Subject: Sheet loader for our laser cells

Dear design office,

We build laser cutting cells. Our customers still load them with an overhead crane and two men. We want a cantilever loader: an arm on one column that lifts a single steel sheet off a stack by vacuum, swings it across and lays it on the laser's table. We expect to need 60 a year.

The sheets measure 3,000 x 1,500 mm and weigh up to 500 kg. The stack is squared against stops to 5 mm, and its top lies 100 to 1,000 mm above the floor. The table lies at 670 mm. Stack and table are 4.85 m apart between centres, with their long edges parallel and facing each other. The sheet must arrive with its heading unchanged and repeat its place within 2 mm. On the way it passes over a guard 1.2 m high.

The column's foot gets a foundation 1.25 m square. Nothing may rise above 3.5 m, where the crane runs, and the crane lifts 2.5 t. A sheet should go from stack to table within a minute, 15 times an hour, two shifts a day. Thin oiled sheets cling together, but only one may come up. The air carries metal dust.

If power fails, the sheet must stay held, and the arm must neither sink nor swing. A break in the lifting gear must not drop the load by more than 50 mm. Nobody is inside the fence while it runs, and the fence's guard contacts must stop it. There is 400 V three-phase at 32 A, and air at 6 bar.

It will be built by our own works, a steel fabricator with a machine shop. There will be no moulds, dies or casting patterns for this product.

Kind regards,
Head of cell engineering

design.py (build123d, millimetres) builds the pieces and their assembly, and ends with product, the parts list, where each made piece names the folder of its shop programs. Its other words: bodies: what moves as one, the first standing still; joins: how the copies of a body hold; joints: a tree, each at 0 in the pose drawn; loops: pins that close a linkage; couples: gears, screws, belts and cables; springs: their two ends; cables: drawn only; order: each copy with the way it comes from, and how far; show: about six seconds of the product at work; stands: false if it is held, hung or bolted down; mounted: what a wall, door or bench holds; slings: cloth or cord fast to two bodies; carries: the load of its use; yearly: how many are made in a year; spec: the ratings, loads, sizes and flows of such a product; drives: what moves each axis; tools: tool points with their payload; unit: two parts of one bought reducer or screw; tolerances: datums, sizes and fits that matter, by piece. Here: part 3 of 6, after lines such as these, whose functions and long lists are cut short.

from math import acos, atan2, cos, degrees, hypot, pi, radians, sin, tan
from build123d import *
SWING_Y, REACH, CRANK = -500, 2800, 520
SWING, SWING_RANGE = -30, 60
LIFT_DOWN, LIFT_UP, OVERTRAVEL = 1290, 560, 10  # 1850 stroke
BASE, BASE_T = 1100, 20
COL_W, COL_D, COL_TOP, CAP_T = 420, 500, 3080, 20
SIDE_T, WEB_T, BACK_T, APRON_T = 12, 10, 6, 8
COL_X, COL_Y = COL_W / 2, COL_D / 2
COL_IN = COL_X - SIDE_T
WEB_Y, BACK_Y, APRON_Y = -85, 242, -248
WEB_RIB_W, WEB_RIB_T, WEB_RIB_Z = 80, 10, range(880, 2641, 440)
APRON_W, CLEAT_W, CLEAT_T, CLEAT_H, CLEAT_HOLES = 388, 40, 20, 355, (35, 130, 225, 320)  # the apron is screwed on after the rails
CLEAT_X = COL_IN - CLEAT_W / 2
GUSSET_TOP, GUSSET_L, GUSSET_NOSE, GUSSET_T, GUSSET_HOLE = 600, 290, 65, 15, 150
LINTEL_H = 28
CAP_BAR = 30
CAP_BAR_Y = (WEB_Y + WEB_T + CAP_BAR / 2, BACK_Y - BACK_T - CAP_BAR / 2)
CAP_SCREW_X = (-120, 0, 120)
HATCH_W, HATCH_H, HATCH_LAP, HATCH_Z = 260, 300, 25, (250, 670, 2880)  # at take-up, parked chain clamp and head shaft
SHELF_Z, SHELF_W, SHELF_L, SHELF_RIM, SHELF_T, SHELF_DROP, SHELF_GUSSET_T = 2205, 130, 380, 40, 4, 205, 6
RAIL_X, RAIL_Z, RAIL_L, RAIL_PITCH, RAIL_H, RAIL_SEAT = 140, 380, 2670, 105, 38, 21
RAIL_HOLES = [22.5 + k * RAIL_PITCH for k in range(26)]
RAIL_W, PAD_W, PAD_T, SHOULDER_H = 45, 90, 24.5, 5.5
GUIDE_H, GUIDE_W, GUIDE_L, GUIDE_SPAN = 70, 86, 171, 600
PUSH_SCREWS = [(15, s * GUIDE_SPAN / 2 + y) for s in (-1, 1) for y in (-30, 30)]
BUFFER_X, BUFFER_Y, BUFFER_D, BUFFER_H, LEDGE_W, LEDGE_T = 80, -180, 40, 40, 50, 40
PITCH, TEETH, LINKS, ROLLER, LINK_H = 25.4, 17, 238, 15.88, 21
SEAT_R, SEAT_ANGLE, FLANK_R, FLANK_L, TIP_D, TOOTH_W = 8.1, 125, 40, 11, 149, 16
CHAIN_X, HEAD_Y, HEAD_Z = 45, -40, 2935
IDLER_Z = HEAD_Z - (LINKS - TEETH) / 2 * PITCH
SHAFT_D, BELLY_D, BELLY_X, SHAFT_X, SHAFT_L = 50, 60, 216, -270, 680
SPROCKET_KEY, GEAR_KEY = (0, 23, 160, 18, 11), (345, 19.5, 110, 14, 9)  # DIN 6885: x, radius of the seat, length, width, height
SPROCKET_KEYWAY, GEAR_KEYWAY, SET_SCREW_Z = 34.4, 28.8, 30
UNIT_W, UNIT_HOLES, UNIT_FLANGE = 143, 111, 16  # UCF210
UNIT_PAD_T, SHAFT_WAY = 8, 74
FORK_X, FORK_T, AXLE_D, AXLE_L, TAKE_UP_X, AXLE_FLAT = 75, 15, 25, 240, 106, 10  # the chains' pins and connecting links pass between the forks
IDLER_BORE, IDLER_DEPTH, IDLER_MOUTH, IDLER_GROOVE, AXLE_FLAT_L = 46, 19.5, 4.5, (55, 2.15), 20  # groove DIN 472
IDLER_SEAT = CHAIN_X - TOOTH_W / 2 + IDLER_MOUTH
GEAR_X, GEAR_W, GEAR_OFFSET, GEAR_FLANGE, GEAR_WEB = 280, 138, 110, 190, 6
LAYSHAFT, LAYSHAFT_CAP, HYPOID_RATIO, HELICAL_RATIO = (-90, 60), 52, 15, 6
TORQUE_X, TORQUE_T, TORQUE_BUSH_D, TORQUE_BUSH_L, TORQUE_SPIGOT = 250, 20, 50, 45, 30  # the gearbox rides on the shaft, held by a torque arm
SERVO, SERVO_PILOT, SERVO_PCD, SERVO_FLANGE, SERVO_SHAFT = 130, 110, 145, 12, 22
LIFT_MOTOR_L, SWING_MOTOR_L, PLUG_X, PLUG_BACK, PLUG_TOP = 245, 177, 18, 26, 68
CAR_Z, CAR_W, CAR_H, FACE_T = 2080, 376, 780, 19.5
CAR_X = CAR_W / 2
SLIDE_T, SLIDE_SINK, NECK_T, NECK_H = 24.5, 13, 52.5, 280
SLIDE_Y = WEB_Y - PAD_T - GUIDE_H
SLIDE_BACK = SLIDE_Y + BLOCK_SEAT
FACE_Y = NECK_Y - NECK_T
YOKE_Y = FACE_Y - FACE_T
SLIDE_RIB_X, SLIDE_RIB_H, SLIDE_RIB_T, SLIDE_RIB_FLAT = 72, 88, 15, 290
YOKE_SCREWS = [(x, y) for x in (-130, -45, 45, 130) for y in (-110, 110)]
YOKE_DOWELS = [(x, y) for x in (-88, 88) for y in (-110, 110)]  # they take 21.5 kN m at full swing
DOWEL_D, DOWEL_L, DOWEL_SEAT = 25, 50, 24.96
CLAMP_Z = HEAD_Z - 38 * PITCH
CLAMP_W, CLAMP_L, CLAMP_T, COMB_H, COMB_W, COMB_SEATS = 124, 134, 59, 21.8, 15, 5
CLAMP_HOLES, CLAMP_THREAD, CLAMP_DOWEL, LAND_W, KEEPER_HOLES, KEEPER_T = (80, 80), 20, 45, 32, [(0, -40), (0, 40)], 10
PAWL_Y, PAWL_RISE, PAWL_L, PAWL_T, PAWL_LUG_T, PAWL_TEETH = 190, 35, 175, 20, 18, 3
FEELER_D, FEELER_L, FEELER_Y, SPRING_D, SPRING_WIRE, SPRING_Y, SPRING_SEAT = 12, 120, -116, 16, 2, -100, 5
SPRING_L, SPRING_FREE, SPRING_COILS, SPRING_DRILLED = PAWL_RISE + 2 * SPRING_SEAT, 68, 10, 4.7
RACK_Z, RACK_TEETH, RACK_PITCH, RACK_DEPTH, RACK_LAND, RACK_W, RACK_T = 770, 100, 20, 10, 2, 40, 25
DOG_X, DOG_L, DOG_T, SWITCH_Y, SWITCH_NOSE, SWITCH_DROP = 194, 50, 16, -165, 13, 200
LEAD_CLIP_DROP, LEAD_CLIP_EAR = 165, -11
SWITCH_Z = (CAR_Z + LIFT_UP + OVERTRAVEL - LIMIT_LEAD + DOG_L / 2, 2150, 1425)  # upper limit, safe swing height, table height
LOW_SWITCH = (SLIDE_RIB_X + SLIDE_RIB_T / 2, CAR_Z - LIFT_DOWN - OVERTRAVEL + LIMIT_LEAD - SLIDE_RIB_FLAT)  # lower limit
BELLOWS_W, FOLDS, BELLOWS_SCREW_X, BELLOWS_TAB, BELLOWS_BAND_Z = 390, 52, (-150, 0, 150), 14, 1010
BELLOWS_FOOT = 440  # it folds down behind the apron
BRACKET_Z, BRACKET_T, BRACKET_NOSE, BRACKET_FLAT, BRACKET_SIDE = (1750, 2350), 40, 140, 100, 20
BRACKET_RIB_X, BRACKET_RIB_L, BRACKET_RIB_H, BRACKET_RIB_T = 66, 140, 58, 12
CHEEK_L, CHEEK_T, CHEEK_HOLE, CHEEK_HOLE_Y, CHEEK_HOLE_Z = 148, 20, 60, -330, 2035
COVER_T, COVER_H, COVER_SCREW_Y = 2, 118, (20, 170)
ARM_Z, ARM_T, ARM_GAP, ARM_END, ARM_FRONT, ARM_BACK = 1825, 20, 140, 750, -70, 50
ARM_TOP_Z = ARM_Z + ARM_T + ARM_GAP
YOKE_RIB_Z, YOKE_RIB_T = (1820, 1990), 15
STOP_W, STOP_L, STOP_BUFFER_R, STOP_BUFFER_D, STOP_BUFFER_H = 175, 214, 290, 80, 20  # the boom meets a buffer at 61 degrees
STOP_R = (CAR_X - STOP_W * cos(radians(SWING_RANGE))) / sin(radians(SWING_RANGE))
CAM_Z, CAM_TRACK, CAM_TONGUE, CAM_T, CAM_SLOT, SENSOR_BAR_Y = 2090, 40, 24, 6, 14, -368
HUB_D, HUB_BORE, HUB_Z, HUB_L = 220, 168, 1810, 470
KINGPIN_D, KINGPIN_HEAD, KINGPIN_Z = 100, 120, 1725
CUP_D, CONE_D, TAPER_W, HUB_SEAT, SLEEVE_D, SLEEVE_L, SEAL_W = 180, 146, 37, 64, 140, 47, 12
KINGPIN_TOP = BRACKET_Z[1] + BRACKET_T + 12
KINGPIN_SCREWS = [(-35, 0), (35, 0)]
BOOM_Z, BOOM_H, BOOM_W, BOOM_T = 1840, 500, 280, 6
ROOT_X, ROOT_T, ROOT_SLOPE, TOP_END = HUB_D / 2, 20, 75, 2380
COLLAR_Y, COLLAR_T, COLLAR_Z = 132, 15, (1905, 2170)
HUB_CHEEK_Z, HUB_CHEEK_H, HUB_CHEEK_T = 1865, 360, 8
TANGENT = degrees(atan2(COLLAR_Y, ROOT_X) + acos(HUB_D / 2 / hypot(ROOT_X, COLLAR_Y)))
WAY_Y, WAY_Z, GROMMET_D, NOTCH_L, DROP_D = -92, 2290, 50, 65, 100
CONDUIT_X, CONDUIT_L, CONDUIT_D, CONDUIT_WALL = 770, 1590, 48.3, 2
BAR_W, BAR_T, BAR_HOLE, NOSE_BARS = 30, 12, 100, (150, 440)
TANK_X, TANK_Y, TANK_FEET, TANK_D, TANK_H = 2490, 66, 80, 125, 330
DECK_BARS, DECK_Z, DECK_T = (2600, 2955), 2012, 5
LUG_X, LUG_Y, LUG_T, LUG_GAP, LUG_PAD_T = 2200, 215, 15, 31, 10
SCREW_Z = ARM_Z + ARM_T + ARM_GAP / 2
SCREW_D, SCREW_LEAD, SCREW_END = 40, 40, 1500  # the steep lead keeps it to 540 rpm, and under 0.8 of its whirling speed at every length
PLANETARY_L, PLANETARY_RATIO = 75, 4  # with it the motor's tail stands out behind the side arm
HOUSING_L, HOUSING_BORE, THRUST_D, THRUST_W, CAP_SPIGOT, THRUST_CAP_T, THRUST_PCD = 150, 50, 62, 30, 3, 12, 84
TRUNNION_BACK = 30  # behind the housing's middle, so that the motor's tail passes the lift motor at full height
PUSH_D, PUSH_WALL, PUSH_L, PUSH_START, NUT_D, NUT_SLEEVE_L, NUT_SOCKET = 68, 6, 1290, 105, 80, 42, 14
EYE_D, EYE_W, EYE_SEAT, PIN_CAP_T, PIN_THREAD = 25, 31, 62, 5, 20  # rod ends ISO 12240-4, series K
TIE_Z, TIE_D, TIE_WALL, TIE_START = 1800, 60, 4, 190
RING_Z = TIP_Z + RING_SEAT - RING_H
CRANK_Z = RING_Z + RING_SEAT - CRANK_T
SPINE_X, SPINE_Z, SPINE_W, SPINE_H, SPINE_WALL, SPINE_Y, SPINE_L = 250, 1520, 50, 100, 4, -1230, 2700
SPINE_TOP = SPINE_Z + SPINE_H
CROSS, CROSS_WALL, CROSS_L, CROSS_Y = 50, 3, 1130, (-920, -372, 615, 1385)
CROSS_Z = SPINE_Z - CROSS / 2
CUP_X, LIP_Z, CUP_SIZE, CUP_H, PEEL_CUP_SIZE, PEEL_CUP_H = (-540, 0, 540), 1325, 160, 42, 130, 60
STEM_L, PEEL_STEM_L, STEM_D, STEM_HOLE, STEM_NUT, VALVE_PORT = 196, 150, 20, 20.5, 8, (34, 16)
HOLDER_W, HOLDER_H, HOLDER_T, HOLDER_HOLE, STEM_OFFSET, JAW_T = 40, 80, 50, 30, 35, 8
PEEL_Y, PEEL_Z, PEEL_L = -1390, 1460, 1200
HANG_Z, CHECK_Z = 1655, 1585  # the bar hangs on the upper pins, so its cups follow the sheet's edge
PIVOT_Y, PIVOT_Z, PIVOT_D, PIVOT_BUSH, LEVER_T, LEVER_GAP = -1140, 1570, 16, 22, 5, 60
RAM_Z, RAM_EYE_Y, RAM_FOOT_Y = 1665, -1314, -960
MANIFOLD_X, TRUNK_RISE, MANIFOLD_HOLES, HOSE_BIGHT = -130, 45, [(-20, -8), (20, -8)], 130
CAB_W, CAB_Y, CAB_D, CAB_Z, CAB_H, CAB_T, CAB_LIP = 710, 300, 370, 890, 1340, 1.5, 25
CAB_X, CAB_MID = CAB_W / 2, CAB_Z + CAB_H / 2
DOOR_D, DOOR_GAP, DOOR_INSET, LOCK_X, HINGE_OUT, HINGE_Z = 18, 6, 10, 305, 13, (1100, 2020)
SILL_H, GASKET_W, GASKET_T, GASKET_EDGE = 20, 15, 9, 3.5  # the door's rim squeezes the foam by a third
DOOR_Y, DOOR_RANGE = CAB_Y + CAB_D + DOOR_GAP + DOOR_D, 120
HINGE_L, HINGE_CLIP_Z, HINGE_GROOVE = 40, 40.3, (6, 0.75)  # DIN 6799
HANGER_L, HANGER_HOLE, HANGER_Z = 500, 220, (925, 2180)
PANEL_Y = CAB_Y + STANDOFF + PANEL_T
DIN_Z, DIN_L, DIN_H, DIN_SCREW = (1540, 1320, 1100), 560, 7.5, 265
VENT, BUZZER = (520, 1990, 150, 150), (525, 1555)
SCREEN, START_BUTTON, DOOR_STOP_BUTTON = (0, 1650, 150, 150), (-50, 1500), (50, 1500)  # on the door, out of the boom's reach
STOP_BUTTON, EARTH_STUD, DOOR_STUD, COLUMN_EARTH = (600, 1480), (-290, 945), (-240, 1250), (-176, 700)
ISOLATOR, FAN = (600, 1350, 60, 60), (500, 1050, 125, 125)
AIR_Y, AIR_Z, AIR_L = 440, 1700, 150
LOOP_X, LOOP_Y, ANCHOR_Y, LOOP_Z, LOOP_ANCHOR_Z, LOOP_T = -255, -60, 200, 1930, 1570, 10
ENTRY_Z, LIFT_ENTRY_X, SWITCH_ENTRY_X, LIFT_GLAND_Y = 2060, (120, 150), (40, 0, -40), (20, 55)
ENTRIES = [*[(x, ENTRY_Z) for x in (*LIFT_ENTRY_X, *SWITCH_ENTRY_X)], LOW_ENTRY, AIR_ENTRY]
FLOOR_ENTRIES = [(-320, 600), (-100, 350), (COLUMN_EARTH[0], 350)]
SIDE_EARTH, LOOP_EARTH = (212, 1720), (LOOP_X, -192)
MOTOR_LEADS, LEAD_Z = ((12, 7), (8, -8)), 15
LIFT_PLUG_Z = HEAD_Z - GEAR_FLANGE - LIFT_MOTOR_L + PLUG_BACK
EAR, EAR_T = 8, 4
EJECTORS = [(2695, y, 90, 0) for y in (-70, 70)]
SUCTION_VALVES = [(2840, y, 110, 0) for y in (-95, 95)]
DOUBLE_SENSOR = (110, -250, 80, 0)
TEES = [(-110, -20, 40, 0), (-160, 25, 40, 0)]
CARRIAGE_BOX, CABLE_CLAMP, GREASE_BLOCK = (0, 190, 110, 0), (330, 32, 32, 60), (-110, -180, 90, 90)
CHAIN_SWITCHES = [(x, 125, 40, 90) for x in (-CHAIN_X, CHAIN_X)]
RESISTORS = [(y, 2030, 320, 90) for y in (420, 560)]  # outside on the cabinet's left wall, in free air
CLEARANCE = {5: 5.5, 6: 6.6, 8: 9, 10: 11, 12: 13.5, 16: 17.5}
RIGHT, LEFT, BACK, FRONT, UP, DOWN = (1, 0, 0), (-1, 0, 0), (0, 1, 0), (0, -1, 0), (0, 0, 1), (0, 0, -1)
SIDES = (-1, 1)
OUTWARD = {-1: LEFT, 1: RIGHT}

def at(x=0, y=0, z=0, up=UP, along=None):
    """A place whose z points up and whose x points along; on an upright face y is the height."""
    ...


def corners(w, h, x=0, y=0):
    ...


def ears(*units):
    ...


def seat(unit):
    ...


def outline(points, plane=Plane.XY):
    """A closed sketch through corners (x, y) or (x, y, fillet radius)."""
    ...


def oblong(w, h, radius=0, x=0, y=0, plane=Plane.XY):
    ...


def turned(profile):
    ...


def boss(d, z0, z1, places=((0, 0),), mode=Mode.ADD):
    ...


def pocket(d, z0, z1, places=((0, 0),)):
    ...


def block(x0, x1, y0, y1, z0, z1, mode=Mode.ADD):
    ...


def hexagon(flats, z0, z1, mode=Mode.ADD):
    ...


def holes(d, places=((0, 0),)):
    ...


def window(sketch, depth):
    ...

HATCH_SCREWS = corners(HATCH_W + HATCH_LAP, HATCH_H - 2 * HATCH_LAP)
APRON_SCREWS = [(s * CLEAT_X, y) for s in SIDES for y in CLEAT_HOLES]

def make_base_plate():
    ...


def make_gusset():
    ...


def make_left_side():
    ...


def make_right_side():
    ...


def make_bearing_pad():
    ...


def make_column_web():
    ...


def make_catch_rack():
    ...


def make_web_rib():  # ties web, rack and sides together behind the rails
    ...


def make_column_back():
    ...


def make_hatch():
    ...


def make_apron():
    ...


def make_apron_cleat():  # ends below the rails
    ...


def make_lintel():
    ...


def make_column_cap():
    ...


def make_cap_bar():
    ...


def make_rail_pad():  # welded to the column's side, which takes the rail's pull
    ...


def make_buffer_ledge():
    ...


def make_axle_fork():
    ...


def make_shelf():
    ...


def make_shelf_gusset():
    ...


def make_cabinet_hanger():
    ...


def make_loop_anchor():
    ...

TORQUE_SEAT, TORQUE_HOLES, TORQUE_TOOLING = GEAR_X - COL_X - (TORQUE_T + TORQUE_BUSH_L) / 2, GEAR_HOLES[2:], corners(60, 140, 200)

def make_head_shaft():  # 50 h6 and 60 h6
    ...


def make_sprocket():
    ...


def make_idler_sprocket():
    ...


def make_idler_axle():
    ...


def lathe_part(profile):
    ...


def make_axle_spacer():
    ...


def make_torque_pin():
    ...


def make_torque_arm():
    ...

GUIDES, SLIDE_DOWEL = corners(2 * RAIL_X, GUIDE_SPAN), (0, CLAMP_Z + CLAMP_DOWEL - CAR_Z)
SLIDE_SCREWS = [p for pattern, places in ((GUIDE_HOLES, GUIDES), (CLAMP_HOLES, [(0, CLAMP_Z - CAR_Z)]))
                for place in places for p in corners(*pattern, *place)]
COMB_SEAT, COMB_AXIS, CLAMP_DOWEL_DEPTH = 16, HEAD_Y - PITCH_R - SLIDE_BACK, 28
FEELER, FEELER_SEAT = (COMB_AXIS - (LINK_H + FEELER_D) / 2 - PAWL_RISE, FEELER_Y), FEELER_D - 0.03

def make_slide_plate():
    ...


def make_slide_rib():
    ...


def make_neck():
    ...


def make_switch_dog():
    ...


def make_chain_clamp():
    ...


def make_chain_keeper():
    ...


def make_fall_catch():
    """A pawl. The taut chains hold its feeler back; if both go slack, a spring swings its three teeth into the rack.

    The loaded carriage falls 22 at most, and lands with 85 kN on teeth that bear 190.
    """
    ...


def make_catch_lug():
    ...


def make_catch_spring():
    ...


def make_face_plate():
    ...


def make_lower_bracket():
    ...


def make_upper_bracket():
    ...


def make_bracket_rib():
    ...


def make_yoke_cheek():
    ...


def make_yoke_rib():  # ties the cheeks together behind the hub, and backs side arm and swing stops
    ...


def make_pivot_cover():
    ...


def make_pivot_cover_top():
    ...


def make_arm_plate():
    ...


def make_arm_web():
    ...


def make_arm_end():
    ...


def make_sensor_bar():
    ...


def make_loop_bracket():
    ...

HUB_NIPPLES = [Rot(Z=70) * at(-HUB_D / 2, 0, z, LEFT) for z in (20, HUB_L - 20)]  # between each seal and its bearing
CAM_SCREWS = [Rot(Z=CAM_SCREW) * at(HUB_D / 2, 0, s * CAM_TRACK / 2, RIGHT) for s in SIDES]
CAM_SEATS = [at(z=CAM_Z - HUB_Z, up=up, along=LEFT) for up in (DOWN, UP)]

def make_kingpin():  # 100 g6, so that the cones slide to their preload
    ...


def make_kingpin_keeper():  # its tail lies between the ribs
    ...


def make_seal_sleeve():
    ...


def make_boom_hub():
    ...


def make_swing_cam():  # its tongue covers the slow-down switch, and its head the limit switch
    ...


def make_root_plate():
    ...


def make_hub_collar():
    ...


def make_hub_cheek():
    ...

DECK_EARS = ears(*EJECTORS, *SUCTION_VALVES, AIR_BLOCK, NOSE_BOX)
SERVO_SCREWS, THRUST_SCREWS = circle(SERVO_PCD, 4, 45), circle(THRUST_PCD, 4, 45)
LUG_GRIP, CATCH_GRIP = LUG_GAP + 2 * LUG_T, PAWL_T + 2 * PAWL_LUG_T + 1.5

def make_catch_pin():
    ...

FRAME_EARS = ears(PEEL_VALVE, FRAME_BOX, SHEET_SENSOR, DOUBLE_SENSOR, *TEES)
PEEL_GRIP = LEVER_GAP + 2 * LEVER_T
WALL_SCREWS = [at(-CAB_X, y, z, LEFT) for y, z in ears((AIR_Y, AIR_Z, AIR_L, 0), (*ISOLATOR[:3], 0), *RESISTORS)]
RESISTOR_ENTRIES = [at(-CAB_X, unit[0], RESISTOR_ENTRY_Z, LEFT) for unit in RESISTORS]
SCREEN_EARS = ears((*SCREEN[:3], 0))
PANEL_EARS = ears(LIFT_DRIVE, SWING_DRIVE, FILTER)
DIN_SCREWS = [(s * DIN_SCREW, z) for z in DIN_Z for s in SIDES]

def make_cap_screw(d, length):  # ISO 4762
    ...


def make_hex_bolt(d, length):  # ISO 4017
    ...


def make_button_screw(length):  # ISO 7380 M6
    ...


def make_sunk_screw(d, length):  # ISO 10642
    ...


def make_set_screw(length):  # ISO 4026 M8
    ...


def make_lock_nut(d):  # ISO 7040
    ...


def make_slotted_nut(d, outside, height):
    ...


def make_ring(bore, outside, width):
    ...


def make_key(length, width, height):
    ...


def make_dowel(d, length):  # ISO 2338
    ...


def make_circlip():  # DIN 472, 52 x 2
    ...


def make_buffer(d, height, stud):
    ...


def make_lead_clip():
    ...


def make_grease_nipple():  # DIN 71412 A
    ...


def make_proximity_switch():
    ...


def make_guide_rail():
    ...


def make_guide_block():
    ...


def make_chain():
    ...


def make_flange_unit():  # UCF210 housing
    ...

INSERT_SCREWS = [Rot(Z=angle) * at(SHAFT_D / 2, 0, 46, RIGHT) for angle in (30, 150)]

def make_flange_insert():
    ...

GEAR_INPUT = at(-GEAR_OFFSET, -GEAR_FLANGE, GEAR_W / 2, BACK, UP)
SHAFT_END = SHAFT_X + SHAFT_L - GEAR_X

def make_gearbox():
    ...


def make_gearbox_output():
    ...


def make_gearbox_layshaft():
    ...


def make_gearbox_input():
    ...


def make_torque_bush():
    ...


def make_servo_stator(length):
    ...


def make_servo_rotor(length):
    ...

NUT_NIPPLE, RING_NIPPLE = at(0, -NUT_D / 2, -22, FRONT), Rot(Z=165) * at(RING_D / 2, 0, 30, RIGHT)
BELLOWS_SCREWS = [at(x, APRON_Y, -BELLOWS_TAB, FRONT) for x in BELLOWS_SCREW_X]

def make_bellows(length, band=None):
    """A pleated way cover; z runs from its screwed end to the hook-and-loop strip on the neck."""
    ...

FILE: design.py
def make_manifold():
    with BuildPart() as manifold:
        block(-32, 32, 0, HOLDER_T, -18, TRUNK_RISE + 13)
        boss(18, -PORT, HOLDER_T + PORT, [at(z=TRUNK_RISE, up=BACK)])
        boss(14, -44, 44, [at(y=STEM_OFFSET, z=8, up=RIGHT)])
        boss(14, 0, 44, [at(y=STEM_OFFSET, z=TRUNK_RISE, up=RIGHT)])
        holes(CLEARANCE[5], [at(x, 0, z, BACK) for x, z in MANIFOLD_HOLES])
        holes(12, [at(z=TRUNK_RISE, up=BACK)])
        holes(8, [at(y=STEM_OFFSET, z=8, up=RIGHT)])
        pocket(8, 0, 44, [at(y=STEM_OFFSET, z=TRUNK_RISE, up=RIGHT)])
        pocket(7, 8, TRUNK_RISE, [(0, STEM_OFFSET)])
    return manifold.part


RAM_L, RAM_PORTS = RAM_FOOT_Y - RAM_EYE_Y, (50, 185)


def make_cylinder_barrel():
    """ISO 15552, 63 x 50, along z from the pin of its rear clevis."""
    with BuildPart() as barrel:
        extrude(oblong(68, 68, 14, plane=Plane.XY.offset(32)), 171)
        for z, length in ((21, 45), (169, 34)):
            extrude(oblong(75, 75, 8, plane=Plane.XY.offset(z)), length)
        boss(45, 203, 228)
        for x in (-35, 20.2):
            extrude(outline([(-16, 21), (-16, -16, 15), (16, -16, 15), (16, 21)], Plane.YZ.offset(x)), 14.8)
        boss(15, 0, 50, [at(z=z, up=LEFT) for z in RAM_PORTS])
        block(-38, -34, -4, 4, 75, 160)
        holes(PIVOT_D, [at(up=RIGHT)])
        pocket(63, 75, 156)
        pocket(20.1, 150, 228)
    return barrel.part


def make_cylinder_rod():
    with BuildPart() as rod:
        boss(62.9, 126, 156)
        boss(20, 156, RAM_L - 15)
        hexagon(24, RAM_L - 64, RAM_L - 50)
        boss(42, -10.5, 10.5, [at(z=RAM_L, up=RIGHT)])
        holes(PIVOT_D, [at(z=RAM_L, up=RIGHT)])
    return rod.part


TANK_PORTS = [(-30, 0), (30, 0)]


def make_reservoir():
    r = TANK_D / 2
    with BuildPart() as tank:
        extrude(oblong(2 * TANK_FEET + 30, 120, 10), 4)
        revolve(outline([(0, 4), (r, 4, 20), (r, TANK_H, 20), (0, TANK_H)], Plane.XZ), Axis.Z)
        boss(20, TANK_H, TANK_H + 12, TANK_PORTS)
        revolve(outline([(0, 6), (r - 2, 6, 18), (r - 2, TANK_H - 2, 18), (0, TANK_H - 2)], Plane.XZ), Axis.Z, mode=Mode.SUBTRACT)
        pocket(12, TANK_H - 5, TANK_H + 12, TANK_PORTS)
        holes(8, [(s * TANK_FEET, BAR_HOLE - TANK_Y) for s in SIDES])
    return tank.part


PORT = 12  # how far a plug or push-in fitting stands out


def eared_case(length, width, height, ports=()):
    extrude(oblong(length + 4 * EAR, min(width, 30), 3), EAR_T)
    extrude(oblong(length, width, 3), height)
    holes(CLEARANCE[5], ears((0, 0, length, 0)))
    if ports:
        boss(16, height, height + PORT, ports)


EJECTOR_H, EJECTOR_PORTS = 80, [(-30, 0), (0, 0), (30, 0)]  # vacuum, air, plug
SUCTION_H, SUCTION_PORTS = 90, [(-42, 0), (-14, 0), (14, 0), (42, 0)]  # reservoir, blow-off air, cups, plug
AIR_BLOCK_H, AIR_BLOCK_PORTS = 30, [(x, y) for x in (-35, 0, 35) for y in (-12, 12)]
BOX_H, NOSE_BOX_PORTS = 30, [(x, 0) for x in range(-50, 51, 20)]
FRAME_BOX_PORTS = [(x, y) for x in (-25, 0, 25) for y in (-10, 10)]
DOUBLE_STEM, DOUBLE_PORTS = [(-16, 0)], [(22, 0)]
PEEL_VALVE_PORTS = [(x, 0) for x in range(-45, 46, 18)]
CARRIAGE_BOX_PORTS = [(x, 0) for x in range(-45, 46, 18)]
TEE_H, TEE_RUN, TEE_W = 57, 45, 24
GREASE_H, GREASE_W, GREASE_PORTS = 22, 24, [(x, 0) for x in range(-33, 34, 22)]


def make_ejector():
    with BuildPart() as ejector:
        eared_case(EJECTORS[0][2], 36, EJECTOR_H, EJECTOR_PORTS)
        boss(24, -30, 30, [at(z=40, up=BACK)])
    return ejector.part


def make_suction_valve():
    with BuildPart() as valve:
        eared_case(SUCTION_VALVES[0][2], 50, SUCTION_H, SUCTION_PORTS)
    return valve.part


def make_case(unit, width, height, ports=()):
    with BuildPart() as case:
        eared_case(unit[2], width, height, ports)
    return case.part


def make_double_sheet_sensor():  # its sprung stem lays its face on the sheet, level with the cups' lips; one piece
    face = SPINE_TOP - LIP_Z
    with BuildPart() as sensor:
        eared_case(DOUBLE_SENSOR[2], 32, BOX_H, DOUBLE_PORTS)
        boss(20, BOX_H, face - 40, DOUBLE_STEM)
        boss(40, face - 40, face, DOUBLE_STEM)
    return sensor.part


def make_vacuum_tee():
    with BuildPart() as tee:
        eared_case(TEES[0][2], TEE_W, TEE_H, [(0, 0)])
        boss(18, -TEE_W / 2 - PORT, TEE_W / 2 + PORT, [at(z=TEE_RUN, up=BACK)])
        holes(12, [at(z=TEE_RUN, up=BACK)])
        pocket(11, TEE_RUN, TEE_H + PORT)
    return tee.part


def make_grease_block():
    with BuildPart() as bank:
        eared_case(GREASE_BLOCK[2], GREASE_W, GREASE_H)
        pocket(8, 8, GREASE_H, GREASE_PORTS)
        pocket(4, 0, GREASE_W, [at(x, 0, 12, FRONT) for x, _ in GREASE_PORTS])
    return bank.part


def make_chain_switch():  # its sprung shoe lies on the taut chain; one piece
    top = COMB_AXIS - LINK_H / 2 - 0.1
    with BuildPart() as switch:
        eared_case(CHAIN_SWITCHES[0][2], 24, 42)
        boss(8, 42, top - 4)
        block(-10, 10, -15, 15, top - 4, top)
    return switch.part


def make_resistor():
    with BuildPart() as resistor:
        eared_case(RESISTORS[0][2], 100, 70)
        for x in range(-135, 136, 30):
            window(oblong(10, 80, 4, x, plane=Plane.XY.offset(70)), -8)
    return resistor.part


def make_cable_clamp():
    with BuildPart() as clamp:
        eared_case(CABLE_CLAMP[2], 20, 26)
        for d, x in MOTOR_LEADS:
            holes(d, [at(x, 0, LEAD_Z, FRONT)])
    return clamp.part


def make_air_unit():
    with BuildPart() as unit:
        eared_case(AIR_L, 60, 75)
        boss(50, 0, 140, [at(0, 0, 45, FRONT)])
        boss(40, 0, 85, [at(x, 0, 45, BACK) for x in (-50, 0)])
        boss(40, 75, 92)
        boss(21, -AIR_L / 2 - 3, AIR_L / 2 + 3, [at(0, 16, 45, RIGHT)])  # G1/2
    return unit.part


# Bought switchgear; buttons, knobs and the fan's rotor are one piece with their cases

DRIVE_D, DRIVE_PLUG = 190, 120


def make_servo_drive(unit, width):
    with BuildPart() as drive:
        eared_case(unit[2], width, DRIVE_D)
        for y in (-30, 8):
            block(unit[2] / 2, unit[2] / 2 + PORT, y, y + 22, DRIVE_PLUG - 12, DRIVE_PLUG + 12)
        for x in (-60, 0, 60):
            block(x - 22, x + 22, -12, 12, DRIVE_D, DRIVE_D + PORT)
    return drive.part


def make_din_rail():  # EN 60715, 35 x 7.5
    half = [(13.5, 0), (13.5, DIN_H - 1), (17.5, DIN_H - 1), (17.5, DIN_H), (12.5, DIN_H), (12.5, 1)]
    with BuildPart() as rail:
        extrude(outline(half + [(-y, z) for y, z in half[::-1]], Plane.YZ), DIN_L / 2, both=True)
        holes(CLEARANCE[5], [(s * DIN_SCREW, 0) for s in SIDES])
    return rail.part


def make_din_unit(width, height, depth):
    with BuildPart() as unit:
        block(-width / 2, width / 2, -height / 2, height / 2, DIN_H - 3, depth - 15)
        block(-width / 2, width / 2, -22, 22, DIN_H, depth)
        block(-width, width, -17.5, 17.5, DIN_H - 1, DIN_H, Mode.SUBTRACT)
        extrude(outline([(-19, DIN_H - 3), (19, DIN_H - 3), (17, DIN_H - 1), (-17, DIN_H - 1)], Plane.YZ), width, both=True, mode=Mode.SUBTRACT)
    return unit.part


def panel_case(cutout, depth, bezel):
    extrude(oblong(*cutout[2:], 2), -depth)
    extrude(oblong(cutout[2] + 16, cutout[3] + 16, 5), bezel)


def make_touch_screen():
    with BuildPart() as screen:
        extrude(oblong(*SCREEN[2:], 2), -40)
        extrude(oblong(SCREEN[2] + 4 * EAR, SCREEN[3] + 16, 5), EAR_T)
        window(oblong(SCREEN[2] - 10, SCREEN[3] - 25, 2, plane=Plane.XY.offset(EAR_T)), -1)
        holes(CLEARANCE[5], ears((0, 0, SCREEN[2], 0)))
    return screen.part


def make_isolator():
    with BuildPart() as switch:
        panel_case(ISOLATOR, 70, EAR_T)
        eared_case(*ISOLATOR[2:], 6)
        boss(50, 6, 16)
        block(-6, 6, -28, 28, 16, 34)
    return switch.part


def make_grille(cutout, depth):
    half = cutout[2] / 2 - 10
    with BuildPart() as grille:
        panel_case(cutout, depth, 8)
        with GridLocations(0, 15, 1, round(2 * half / 15)):
            Box(2 * half, 8, 2 * depth, mode=Mode.SUBTRACT)
    return grille.part


def make_stop_button():
    return lathe_part([(0, -45), (20, -45), (20, -12), (22, -12), (22, 0), (29, 0), (29, 8), (18, 8), (18, 16), (32, 16), (32, 27, 4), (0, 27)])


def make_flush_button():
    return lathe_part([(0, -45), (20, -45), (20, -12), (22, -12), (22, 0), (28, 0), (28, 3, 1), (18, 3), (18, 4), (0, 4)])


def make_earth_lug():
    with BuildPart() as lug:
        boss(12, 0, 1)
        block(-22, 0, -3, 3, 0, 1)
        boss(6.4, 12, 22, [at(z=3.4, up=LEFT)])
        holes(6.4)
    return lug.part


def make_hinge_pin():
    groove, top = HINGE_CLIP_Z + HINGE_GROOVE[1], HINGE_L + 4
    with BuildPart() as half:
        turned([(0, -HINGE_L), (13, -HINGE_L, 3), (13, 0), (8, 0), (8, HINGE_CLIP_Z), (HINGE_GROOVE[0], HINGE_CLIP_Z),
                (HINGE_GROOVE[0], groove), (8, groove), (8, top, 1), (0, top)])
        block(2, HINGE_OUT, -14, -2, -35, 0)
        with Locations(Rot(Z=DOOR_RANGE)):  # the stop that the other half's leaf meets
            block(-10, 2, 0, 16, -35, -1)
            block(-10, 2, 7.5, 16, -1, 20)
    return half.part


def make_hinge_socket():
    with BuildPart() as half:
        turned([(0, 0), (13, 0), (13, HINGE_L, 0.5), (0, HINGE_L)])
        block(2, HINGE_OUT, 2, 16, 0, 35)
        block(2, HINGE_OUT + DOOR_INSET, 7, 16, 0, 35)
        holes(8.2)
    return half.part


def make_door_gasket():
    w, h = CAB_W - 2 * GASKET_EDGE, CAB_H - 2 * GASKET_EDGE
    with BuildPart() as gasket:
        extrude(oblong(w, h), GASKET_T)
        window(oblong(w - 2 * GASKET_W, h - 2 * GASKET_W), GASKET_T)
    return gasket.part


def make_lock_body():
    return lathe_part([(12.1, -17), (28, -17), (28, -CAB_T), (22, -CAB_T), (22, 7), (12.1, 7)])


def make_lock_cam():
    reach = DOOR_D + DOOR_GAP + CAB_T
    with BuildPart() as cam:
        turned([(0, -reach), (18, -reach), (18, -17), (12, -17), (12, 7), (18, 7), (18, 9), (0, 9)])
        extrude(outline([(-3, -reach), (-11, -reach - 4), (-11, -reach - 5), (11, -reach - 5), (11, -reach - 4), (3, -reach)], Plane.YZ.offset(-10)), 40)  # ramps draw the door in
        block(-4, 4, -4, 4, 9, 17)
    return cam.part


# The links as they stand

GROUND = Location()
GEARBOX = at(GEAR_X, HEAD_Y, HEAD_Z, RIGHT)
LIFT_MOTOR = GEARBOX * GEAR_INPUT
TORQUE_BUSH = GEARBOX * at(TORQUE_X, 0, -TORQUE_T / 2)
UNITS = [at(s * (COL_X + UNIT_PAD_T), HEAD_Y, HEAD_Z, OUTWARD[s]) for s in SIDES]
IDLER_SEATS = [at(s * IDLER_SEAT, HEAD_Y, IDLER_Z, OUTWARD[s], BACK) for s in SIDES]
PADS = [at(s * RAIL_X, WEB_Y, RAIL_Z + RAIL_L * (s > 0), FRONT, OUTWARD[-s]) for s in SIDES]
HATCHES = [at(0, BACK_Y, z, BACK) for z in HATCH_Z]
LEDGE_Z = CAR_Z - CAR_H / 2 - LIFT_DOWN - OVERTRAVEL - BUFFER_H
BELLOWS = [at(z=BELLOWS_FOOT), at(z=COL_TOP - LINTEL_H, up=DOWN, along=LEFT)]
SLIDE, FACE, CLAMP = at(0, SLIDE_Y, CAR_Z, FRONT), at(0, FACE_Y, CAR_Z, FRONT), at(0, SLIDE_BACK, CLAMP_Z, BACK)
SLIDE_REAR, GREASE = at(0, SLIDE_BACK, CAR_Z, BACK), FACE * at(z=FACE_T) * seat(GREASE_BLOCK)
APRON, LEAD_CLIPS = at(0, APRON_Y + APRON_T, BASE_T, FRONT), [at(COL_X, SWITCH_Y, z - LEAD_CLIP_DROP, RIGHT) for z in SWITCH_Z]
PAWL = at(0, SLIDE_BACK + PAWL_RISE, CAR_Z + PAWL_Y, RIGHT)
PAWL_PIN, SPRING = PAWL * at(z=PAWL_T / 2 + 0.5 + PAWL_LUG_T, up=DOWN), PAWL * at(SPRING_SEAT - SPRING_L, SPRING_Y, up=RIGHT)
PIVOT = at(0, SWING_Y)
WEBS = [PIVOT * Rot(Z=s * SWING_RANGE - 90) * at(STOP_R, s * STOP_W, SCREW_Z, (0, 0, s)) for s in SIDES]
TAPERS = [PIVOT * at(z=HUB_Z + HUB_SEAT, up=DOWN), PIVOT * at(z=HUB_Z + HUB_L - HUB_SEAT)]
BOOM = PIVOT * Rot(Z=SWING - 90)
TIP, DECK = BOOM * at(REACH), BOOM * at(z=DECK_Z + DECK_T)
CAMS, CONDUIT = [BOOM * at(z=HUB_Z) * cam for cam in CAM_SEATS], BOOM * at(CONDUIT_X, WAY_Y, WAY_Z - (GROMMET_D - CONDUIT_D) / 2, RIGHT)
TANKS = [at(TANK_X, s * TANK_Y, BOOM_Z + BOOM_T + BAR_T, along=OUTWARD[s]) for s in SIDES]
LUG, TRUNNION = BOOM * at(LUG_X, LUG_Y, SCREW_Z), PIVOT * at(CRANK, 0, SCREW_Z)
LUG_TOP = LUG * at(z=LUG_GAP / 2 + LUG_T, up=DOWN)
PINS = [PIVOT * at(CRANK, 0, ARM_Z), PIVOT * at(CRANK, 0, ARM_TOP_Z + ARM_T, DOWN)]
ARM_TOP = PIVOT * at(z=ARM_TOP_Z + ARM_T)
THRUST = tuple((LUG.position - TRUNNION.position).normalized())
ACTUATOR = at(*TRUNNION.position, along=THRUST) * at(TRUNNION_BACK, up=RIGHT)
PLANETARY = ACTUATOR * at(z=-HOUSING_L / 2)
SWING_MOTOR = PLANETARY * at(z=-PLANETARY_L)
TIE = PIVOT * at(CRANK, 0, TIE_Z) * Rot(Z=SWING - 90)
EYES = [TIE, TIE * at(REACH, along=LEFT), at(*LUG.position, along=THRUST) * Rot(Z=180)]
SHANKS = [eye * at(up=RIGHT) for eye in EYES]
BALL_NUT = SHANKS[2] * at(z=PUSH_START + PUSH_L + NUT_SLEEVE_L - NUT_SOCKET, up=DOWN, along=LEFT)
FRAME = at(*TIP.position)
UNDERSIDE = FRAME * at(z=SPINE_TOP, up=DOWN)
CAPS = [TIE * at(z=-EYE_W / 2, up=DOWN), LUG_TOP * at(z=LUG_GRIP), ACTUATOR * at(z=SCREW_END + 25),
        FRAME * at(CRANK, 0, CRANK_Z, DOWN), EYES[1] * at(z=EYE_W / 2), PAWL_PIN * at(z=CATCH_GRIP), TORQUE_BUSH * at(z=TORQUE_BUSH_L / 2)]
NIPPLES = [*[BOOM * at(z=HUB_Z) * place for place in HUB_NIPPLES], BALL_NUT * NUT_NIPPLE, FRAME * at(z=RING_Z) * RING_NIPPLE,
           *[GREASE * at(x, y, GREASE_H) for x, y in GREASE_PORTS]]
ROWS = [(PEEL_Y, PEEL_Z), *[(y, CROSS_Z) for y in CROSS_Y]]
HOLDERS = [FRAME * at(x, y, CROSS_Z) for y in CROSS_Y for x in CUP_X]
STEMS = [FRAME * at(x, y + CROSS / 2 + STEM_OFFSET, along=LEFT if x > 0 else RIGHT) for y in CROSS_Y for x in CUP_X]
PEEL_STEMS = [FRAME * at(x, PEEL_Y, along=LEFT if x > 0 else RIGHT) for x in CUP_X]
STEM_NUTS = [place * at(z=z + s * h / 2, up=(0, 0, s))
      for places, z, h in ((STEMS, CROSS_Z, HOLDER_H), (PEEL_STEMS, PEEL_Z, CROSS)) for s in SIDES for place in places]
VALVE_Z, PEEL_VALVE_Z = LIP_Z + CUP_H + STEM_L, LIP_Z + PEEL_CUP_H + PEEL_STEM_L
MANIFOLDS = [FRAME * at(MANIFOLD_X, y + CROSS / 2, z) for y, z in ROWS]
TUBE_ENDS = [place * at(s * length / 2, up=OUTWARD[s]) for place, length in
             [(FRAME * at(0, PEEL_Y, PEEL_Z), PEEL_L), *[(FRAME * at(0, y, CROSS_Z), CROSS_L) for y in CROSS_Y],
              *[(at(0, COL_Y + CROSS / 2, z), HANGER_L) for z in HANGER_Z]] for s in SIDES]
RAMS = [FRAME * at(s * SPINE_X, RAM_FOOT_Y, RAM_Z, FRONT, OUTWARD[s]) for s in SIDES]
PEEL_PINS = [FRAME * at(s * SPINE_X + PEEL_GRIP / 2, y, z, LEFT)
             for y, z in ((PIVOT_Y, PIVOT_Z), (RAM_EYE_Y, RAM_Z), (RAM_FOOT_Y, RAM_Z), (PEEL_Y, HANG_Z), (PEEL_Y, CHECK_Z)) for s in SIDES]
PANEL, AIR_UNIT, LEFT_WALL = at(0, PANEL_Y, 0, BACK), at(-CAB_X, AIR_Y, AIR_Z, LEFT), at(-CAB_X, up=RIGHT)
ON_SCREEN, ON_START, ON_STOP, *SCREEN_SCREWS = [at(x, DOOR_Y, z, BACK) for x, z in (SCREEN[:2], START_BUTTON, DOOR_STOP_BUTTON, *SCREEN_EARS)]
ON_BUZZER, ON_WALL_STOP = at(CAB_X, *BUZZER, RIGHT), at(-CAB_X, *STOP_BUTTON, LEFT)
EARTH_STUDS = [at(EARTH_STUD[0], CAB_Y, EARTH_STUD[1], BACK), at(DOOR_STUD[0], DOOR_Y, DOOR_STUD[1], FRONT, UP)]
EARTH_POINTS = [*[stud * at(z=CAB_T) for stud in EARTH_STUDS], at(COLUMN_EARTH[0], BACK_Y, COLUMN_EARTH[1], BACK, DOWN),
                at(-COL_X, *SIDE_EARTH, LEFT, UP), at(*LOOP_EARTH, LOOP_Z + LOOP_T, UP, FRONT)]
EARTH_ENDS = [place * at(-22, 0, 4.1) for place in EARTH_POINTS]
HINGES = [at(-CAB_X - HINGE_OUT, CAB_Y + CAB_D + DOOR_GAP / 2, z) for z in HINGE_Z]
WALL_GLANDS = [*[at(x, CAB_Y, z, FRONT) for x, z in ENTRIES], *[at(x, y, CAB_Z - CAB_T, DOWN) for x, y in FLOOR_ENTRIES], *RESISTOR_ENTRIES]
GLANDS = [*WALL_GLANDS, *[at(COL_X, y, LIFT_PLUG_Z, RIGHT) for y in LIFT_GLAND_Y]]
SPLIT_GLANDS = [(at(LOOP_X, CAB_Y, ENTRY_Z, FRONT), CAB_T), (at(LOOP_X, ANCHOR_Y, LOOP_ANCHOR_Z, DOWN), LOOP_T), (at(LOOP_X, LOOP_Y, LOOP_Z, DOWN), LOOP_T)]
UNIT_SCREWS = {
    "deck": [DECK * at(x, y, EAR_T) for x, y in DECK_EARS],
    "frame": [UNDERSIDE * at(x, y, EAR_T) for x, y in FRAME_EARS],
    "yoke": [FACE * at(x, y, FACE_T + EAR_T) for x, y in ears(CARRIAGE_BOX, GREASE_BLOCK)],
    "slide": [SLIDE_REAR * at(x, y, EAR_T) for x, y in ears(*CHAIN_SWITCHES)],
    "clips": [clip * at(LEAD_CLIP_EAR, 0, 2) for clip in LEAD_CLIPS],
    "wall": [place * at(z=EAR_T) for place in WALL_SCREWS],
    "door": [place * at(z=EAR_T) for place in SCREEN_SCREWS],
    "panel": [PANEL * at(x, y, z) for spots, z in ((PANEL_EARS, EAR_T), (DIN_SCREWS, 1)) for x, y in spots],
}
# On the DIN rails: x, y on the mounting plate, width, height, depth
SUPPLY, PLC, RELAY = (-190, DIN_Z[0], 63, 125, 120), (10, DIN_Z[0], 170, 90, 90), (180, DIN_Z[0], 45, 100, 120)
BREAKERS, CONTACTORS = [(x, DIN_Z[1], 54, 85, 78) for x in (200, 120, 40)], [(x, DIN_Z[1], 45, 80, 95) for x in (-60, -140)]
TERMINALS, FUSES = (0, DIN_Z[2], 400, 55, 55), (-115, DIN_Z[0], 36, 90, 98)

if __name__ == "__main__":
    def many(piece, places):
        return [place * piece for place in places]

    ear_screw, button_screw, motor_screw = make_cap_screw(5, 10), make_button_screw(10), make_cap_screw(8, 25)
    assembly = Compound(children=[
        at() * make_base_plate(),  # Base plate-1
        *many(make_gusset(), [Rot(Z=a) * at(x, y + GUSSET_T * (y < 0), BASE_T, FRONT)
              for a, x, d in ((0, COL_X, COL_Y), (180, COL_X, COL_Y), (90, COL_Y, COL_X), (270, COL_Y, COL_X)) for y in (-d, d)]),  # Gusset
        at(-COL_X, up=RIGHT) * make_left_side(),  # Left side-1
        at(COL_IN, up=RIGHT) * make_right_side(),  # Right side-1
        at(y=WEB_Y + WEB_T, up=FRONT) * make_column_web(),  # Column web-1
        at(-RACK_T / 2, WEB_Y, RACK_Z, RIGHT) * make_catch_rack(),  # Catch rack-1
        *many(make_web_rib(), [at(0, WEB_Y + WEB_T, z) for z in WEB_RIB_Z]),  # Web rib
        at(y=BACK_Y, up=FRONT) * make_column_back(),  # Column back-1
        *many(make_apron_cleat(), [APRON * at(s * CLEAT_X, 0, -CLEAT_T) for s in SIDES]),  # Apron cleat
        APRON * make_apron(),  # Apron-1
        *many(make_sunk_screw(8, 25), [APRON * at(x, y, APRON_T) for x, y in APRON_SCREWS]),  # Apron screw

        *many(make_rail_pad(), PADS),  # Rail pad
        *many(make_bearing_pad(), [unit * at(z=-UNIT_PAD_T) for unit in UNITS]),  # Bearing pad
        *many(make_cap_bar(), [at(0, y, COL_TOP - CAP_BAR) for y in CAP_BAR_Y]),  # Cap bar
        at(0, BUFFER_Y, LEDGE_Z - LEDGE_T) * make_buffer_ledge(),  # Buffer ledge-1
        *many(make_axle_fork(), [at(x, HEAD_Y, BASE_T, RIGHT) for x in (-FORK_X - FORK_T, FORK_X)]),  # Axle fork
        at(COL_X, COL_Y - 5, SHELF_Z) * make_shelf(),  # Shelf-1
        *many(make_shelf_gusset(), [at(COL_X, y, SHELF_Z, FRONT) for y in (COL_Y + 11 - SHELF_L, COL_Y - 35)]),  # Shelf gusset
        *many(make_cabinet_hanger(), [at(0, COL_Y + CROSS / 2, z) for z in HANGER_Z]),  # Cabinet hanger
        at(z=LOOP_ANCHOR_Z) * make_loop_anchor(),  # Loop anchor-1
        at(z=COL_TOP) * make_column_cap(),  # Column cap-1
        at(0, APRON_Y + APRON_T, COL_TOP - LINTEL_H, FRONT) * make_lintel(),  # Lintel-1
        *many(make_sunk_screw(10, 50), [at(x, y, COL_TOP + CAP_T) for x in CAP_SCREW_X for y in CAP_BAR_Y]),  # Cap screw
        *many(make_hatch(), HATCHES),  # Hatch
        *many(button_screw, [hatch * at(x, y, COVER_T) for hatch in HATCHES for x, y in HATCH_SCREWS]),  # Hatch screw
        *many(make_guide_rail(), [at(s * RAIL_X, WEB_Y - PAD_T, RAIL_Z, FRONT) for s in SIDES]),  # Guide rail
        *many(make_cap_screw(12, 40), [at(s * RAIL_X, WEB_Y - PAD_T - RAIL_SEAT, RAIL_Z + z, FRONT) for s in SIDES for z in RAIL_HOLES]),  # Rail screw
        *many(make_buffer(BUFFER_D, BUFFER_H, 8), [at(s * BUFFER_X, BUFFER_Y, z, up) for z, up in ((LEDGE_Z, UP), (COL_TOP, DOWN)) for s in SIDES]),  # Lift buffer
        *many(make_proximity_switch(), [*[at(COL_X, SWITCH_Y, z, RIGHT, DOWN) for z in SWITCH_Z], at(0, SENSOR_BAR_Y, CAM_Z + CAM_TRACK, BACK, UP),
              at(LOW_SWITCH[0], WEB_Y + WEB_T, LOW_SWITCH[1], BACK, UP)]),  # Proximity switch
        at(0, SENSOR_BAR_Y, CAM_Z, BACK, RIGHT) * make_proximity_switch(),  # Slow-down switch-1
        *many(make_lead_clip(), LEAD_CLIPS),  # Lead clip
        BELLOWS[0] * make_bellows(CAR_Z - NECK_H / 2 - BELLOWS_FOOT, BELLOWS_BAND_Z - BELLOWS_FOOT),  # Lower bellows-1
        BELLOWS[1] * make_bellows(COL_TOP - LINTEL_H - CAR_Z - NECK_H / 2),  # Upper bellows-1
        *many(make_button_screw(16), [place * screw for place in BELLOWS for screw in BELLOWS_SCREWS]),  # Bellows screw

        at(SHAFT_X, HEAD_Y, HEAD_Z, RIGHT, FRONT) * make_head_shaft(),  # Head shaft-1
        at(SPROCKET_KEY[0], HEAD_Y - SPROCKET_KEY[1], HEAD_Z, FRONT) * make_key(*SPROCKET_KEY[2:]),  # Sprocket key-1
        at(GEAR_KEY[0], HEAD_Y - GEAR_KEY[1], HEAD_Z, FRONT) * make_key(*GEAR_KEY[2:]),  # Gearbox key-1
        *many(make_sprocket(), [at(s * (CHAIN_X - TOOTH_W / 2), HEAD_Y, HEAD_Z, OUTWARD[s], FRONT) for s in SIDES]),  # Sprocket
        *many(make_set_screw(12), [at(s * (CHAIN_X - TOOTH_W / 2 + SET_SCREW_Z), HEAD_Y - SPROCKET_KEY[1] - SPROCKET_KEY[4] - 12, HEAD_Z, FRONT)
              for s in SIDES]),  # Set screw
        *many(make_flange_unit(), UNITS),  # Head bearing housing
        *many(make_flange_insert(), UNITS),  # Head bearing insert
        *many(make_set_screw(8), [unit * screw * at(z=8) for unit in UNITS for screw in INSERT_SCREWS]),  # Bearing set screw
        *many(make_cap_screw(14, 35), [unit * at(x, y, UNIT_FLANGE) for unit in UNITS for x, y in corners(UNIT_HOLES, UNIT_HOLES)]),  # Head bearing screw
        *many(make_chain(), [at(s * CHAIN_X, HEAD_Y, (HEAD_Z + IDLER_Z) / 2, RIGHT) for s in SIDES]),  # Chain
        at(0, HEAD_Y, IDLER_Z, RIGHT, UP) * make_idler_axle(),  # Idler axle-1
        *many(make_idler_sprocket(), [place * at(z=-IDLER_MOUTH) for place in IDLER_SEATS]),  # Idler sprocket
        *many(make_circlip(), [place * at(z=-2.1) for place in IDLER_SEATS]),  # Circlip
        *many(make_ring(AXLE_D, 33.6, 15), IDLER_SEATS),  # Idler bearing inner ring
        *many(make_ring(33.7, 52, 15), IDLER_SEATS),  # Idler bearing outer ring
        *many(make_axle_spacer(), [place * at(z=15) for place in IDLER_SEATS]),  # Axle spacer
        *many(lathe_part([(0, -160), (10, -160, 0.6), (10, 0), (0, 0)]), [at(s * TAKE_UP_X, HEAD_Y, 163) for s in SIDES]),  # Take-up stud
        *many(make_lock_nut(10), [at(s * TAKE_UP_X, HEAD_Y, IDLER_Z + AXLE_FLAT) for s in SIDES]),  # Take-up nut
        at(COL_X, HEAD_Y + TORQUE_X, HEAD_Z, RIGHT) * make_torque_pin(),  # Torque pin-1
        GEARBOX * at(z=-TORQUE_T) * make_torque_arm(),  # Torque arm-1
        TORQUE_BUSH * make_torque_bush(),  # Torque bush-1
        GEARBOX * make_gearbox(),  # Gearbox housing-1
        GEARBOX * Rot(Z=180) * make_gearbox_output(),  # Gearbox output-1
        GEARBOX * at(*LAYSHAFT) * make_gearbox_layshaft(),  # Gearbox layshaft-1
        GEARBOX * at(*LAYSHAFT, GEAR_W) * lathe_part([(0, -3), (LAYSHAFT_CAP, -3), (LAYSHAFT_CAP, 5, 1), (0, 5)]),  # Gearbox bearing cap-1
        LIFT_MOTOR * make_gearbox_input(),  # Gearbox input-1
        *many(make_cap_screw(12, 160), [GEARBOX * at(x, y, GEAR_W) for x, y in TORQUE_HOLES]),  # Gearbox screw
        GEARBOX * at(z=SHAFT_END + GEAR_WEB) * make_hex_bolt(12, 25),  # Shaft end bolt with thread lock-1
        LIFT_MOTOR * make_servo_stator(LIFT_MOTOR_L),  # Lift motor stator-1
        LIFT_MOTOR * make_servo_rotor(LIFT_MOTOR_L),  # Lift motor rotor-1
        *many(motor_screw, [LIFT_MOTOR * at(x, y, -SERVO_FLANGE, DOWN) for x, y in SERVO_SCREWS]),  # Motor screw

        SLIDE * make_slide_plate(),  # Slide plate-1
        *many(make_slide_rib(), [at(x, SLIDE_BACK, CAR_Z, RIGHT) for x in (-SLIDE_RIB_X - SLIDE_RIB_T, SLIDE_RIB_X)]),  # Slide rib
        SLIDE * at(z=SLIDE_T) * make_neck(),  # Neck-1
        at(DOG_X - DOG_T, SLIDE_BACK, CAR_Z, RIGHT) * make_switch_dog(),  # Switch dog-1
        *many(make_guide_block(), [SLIDE * at(x, y, -GUIDE_H) for x, y in GUIDES]),  # Guide block
        *many(make_hex_bolt(12, 30), [at(s * (RAIL_X - GUIDE_W / 2 - 30), SLIDE_BACK + y, CAR_Z + z, OUTWARD[-s]) for s in SIDES for y, z in PUSH_SCREWS]),  # Push screw
        *many(make_catch_lug(), [PAWL * at(z=z) for z in (-PAWL_T / 2 - 0.5 - PAWL_LUG_T, PAWL_T / 2 + 0.5)]),  # Catch lug
        PAWL * at(z=-PAWL_T / 2) * make_fall_catch(),  # Fall catch-1
        PAWL * at(*FEELER, -FEELER_L / 2) * make_dowel(FEELER_D, FEELER_L),  # Chain feeler-1
        SPRING * make_catch_spring(),  # Catch spring-1
        PAWL_PIN * make_catch_pin(),  # Catch pin-1
        *many(make_chain_switch(), [SLIDE_REAR * seat(unit) for unit in CHAIN_SWITCHES]),  # Slack chain switch
        CLAMP * make_chain_clamp(),  # Chain clamp-1
        CLAMP * at(z=CLAMP_T + COMB_H) * make_chain_keeper(),  # Chain keeper-1
        *many(make_sunk_screw(10, 25), [CLAMP * at(x, y, CLAMP_T + COMB_H + KEEPER_T) for x, y in KEEPER_HOLES]),  # Chain keeper screw
        *many(make_cap_screw(12, 25), [SLIDE * at(x, y, SLIDE_T - SLIDE_SINK) for x, y in SLIDE_SCREWS]),  # Slide screw
        FACE * make_face_plate(),  # Face plate-1
        *many(make_cap_screw(16, 50), [FACE * at(x, y, FACE_T) for x, y in YOKE_SCREWS]),  # Yoke screw
        *many(make_dowel(DOWEL_D, DOWEL_L), [FACE * at(x, y, FACE_T + 2.5 - DOWEL_L) for x, y in YOKE_DOWELS]),  # Yoke dowel
        SLIDE * at(*SLIDE_DOWEL, SLIDE_T - DOWEL_L) * make_dowel(DOWEL_D, DOWEL_L),  # Clamp dowel-1
        PIVOT * at(z=BRACKET_Z[0]) * make_lower_bracket(),  # Lower bracket-1
        PIVOT * at(z=BRACKET_Z[1]) * make_upper_bracket(),  # Upper bracket-1
        *many(make_bracket_rib(), [at(s * x, YOKE_Y, z, OUTWARD[s], FRONT) for s, z in ((1, BRACKET_Z[0]), (-1, BRACKET_Z[1] + BRACKET_T))
              for x in (-BRACKET_RIB_X - BRACKET_RIB_T, BRACKET_RIB_X)]),  # Bracket rib
        *many(make_yoke_cheek(), [at(x, up=RIGHT) for x in (-CAR_X, CAR_X - CHEEK_T)]),  # Yoke cheek
        *many(make_yoke_rib(), [PIVOT * at(z=z) for z in YOKE_RIB_Z]),  # Yoke rib
        *many(make_arm_plate(), [PIVOT * at(z=z) for z in (ARM_Z, ARM_TOP_Z)]),  # Arm plate
        *many(make_arm_web(), WEBS),  # Arm web
        PIVOT * at(ARM_END - ARM_T, ARM_FRONT, SCREW_Z, RIGHT) * make_arm_end(),  # Arm end-1
        *many(make_buffer(STOP_BUFFER_D, STOP_BUFFER_H, 12), [web * at(STOP_BUFFER_R - STOP_R, -ARM_T / 2, up=FRONT) for web in WEBS]),  # Swing buffer
        at(0, SENSOR_BAR_Y, CAM_Z, FRONT) * make_sensor_bar(),  # Sensor bar-1
        at(z=LOOP_Z) * make_loop_bracket(),  # Loop bracket-1
        ARM_TOP * seat(CABLE_CLAMP) * make_cable_clamp(),  # Cable clamp-1
        *many(ear_screw, [ARM_TOP * at(x, y, EAR_T) for x, y in ears(CABLE_CLAMP)]),  # Cable clamp screw
        FACE * at(z=FACE_T) * seat(CARRIAGE_BOX) * make_case(CARRIAGE_BOX, 32, BOX_H, CARRIAGE_BOX_PORTS),  # Carriage junction box-1
        GREASE * make_grease_block(),  # Grease block-1
        PIVOT * at(z=BRACKET_Z[1]) * make_pivot_cover(),  # Pivot cover-1
        PIVOT * at(z=BRACKET_Z[1] + COVER_H) * make_pivot_cover_top(),  # Pivot cover top-1
        *many(button_screw, [PIVOT * at(s * (CAR_X + COVER_T), y, BRACKET_Z[1] + BRACKET_T / 2, OUTWARD[s]) for s in SIDES for y in COVER_SCREW_Y]),  # Cover screw

        PIVOT * at(z=KINGPIN_Z) * make_kingpin(),  # Kingpin-1
        PIVOT * at(z=BRACKET_Z[0] - 18) * make_slotted_nut(KINGPIN_D, 130, 18),  # Kingpin lock nut-1
        PIVOT * at(z=KINGPIN_TOP) * make_kingpin_keeper(),  # Kingpin keeper-1
        *many(make_cap_screw(10, 25), [PIVOT * at(x, y, KINGPIN_TOP + KEEPER_T) for x, y in KINGPIN_SCREWS]),  # Kingpin screw
        *many(lathe_part([(KINGPIN_D, 0, 1), (CONE_D, 0), (CONE_D + 20, TAPER_W), (KINGPIN_D, TAPER_W, 2)]), TAPERS),  # Swing bearing cone
        *many(lathe_part([(CONE_D + 0.05, 0), (CUP_D, 0, 2), (CUP_D, TAPER_W, 1), (CONE_D + 20.05, TAPER_W)]), TAPERS),  # Swing bearing outer ring
        *many(make_seal_sleeve(), [place * at(z=TAPER_W) for place in TAPERS]),  # Seal sleeve
        *many(make_ring(SLEEVE_D, CUP_D, SEAL_W), [place * at(z=HUB_SEAT - SEAL_W - 1.5) for place in TAPERS]),  # Hub seal
        BOOM * at(z=HUB_Z) * make_boom_hub(),  # Boom hub-1
        *many(make_grease_nipple(), NIPPLES),  # Grease nipple
        *many(make_swing_cam(), CAMS),  # Swing cam
        *many(make_button_screw(16), [cam * screw * at(z=CAM_T) for cam in CAMS for screw in CAM_SCREWS]),  # Cam screw with thread lock
        *many(make_hub_collar(), [BOOM * at(z=z - s * COLLAR_T / 2, up=(0, 0, s)) for s in SIDES for z in COLLAR_Z]),  # Hub collar
        *many(make_hub_cheek(), [BOOM * Rot(Z=s * TANGENT) * at(HUB_D / 2, -s * COLLAR_Y / 2, HUB_CHEEK_Z + HUB_CHEEK_H / 2, RIGHT) for s in SIDES]),  # Hub cheek
        BOOM * at(ROOT_X, 0, BOOM_Z + BOOM_T, RIGHT) * make_root_plate(),  # Root plate-1
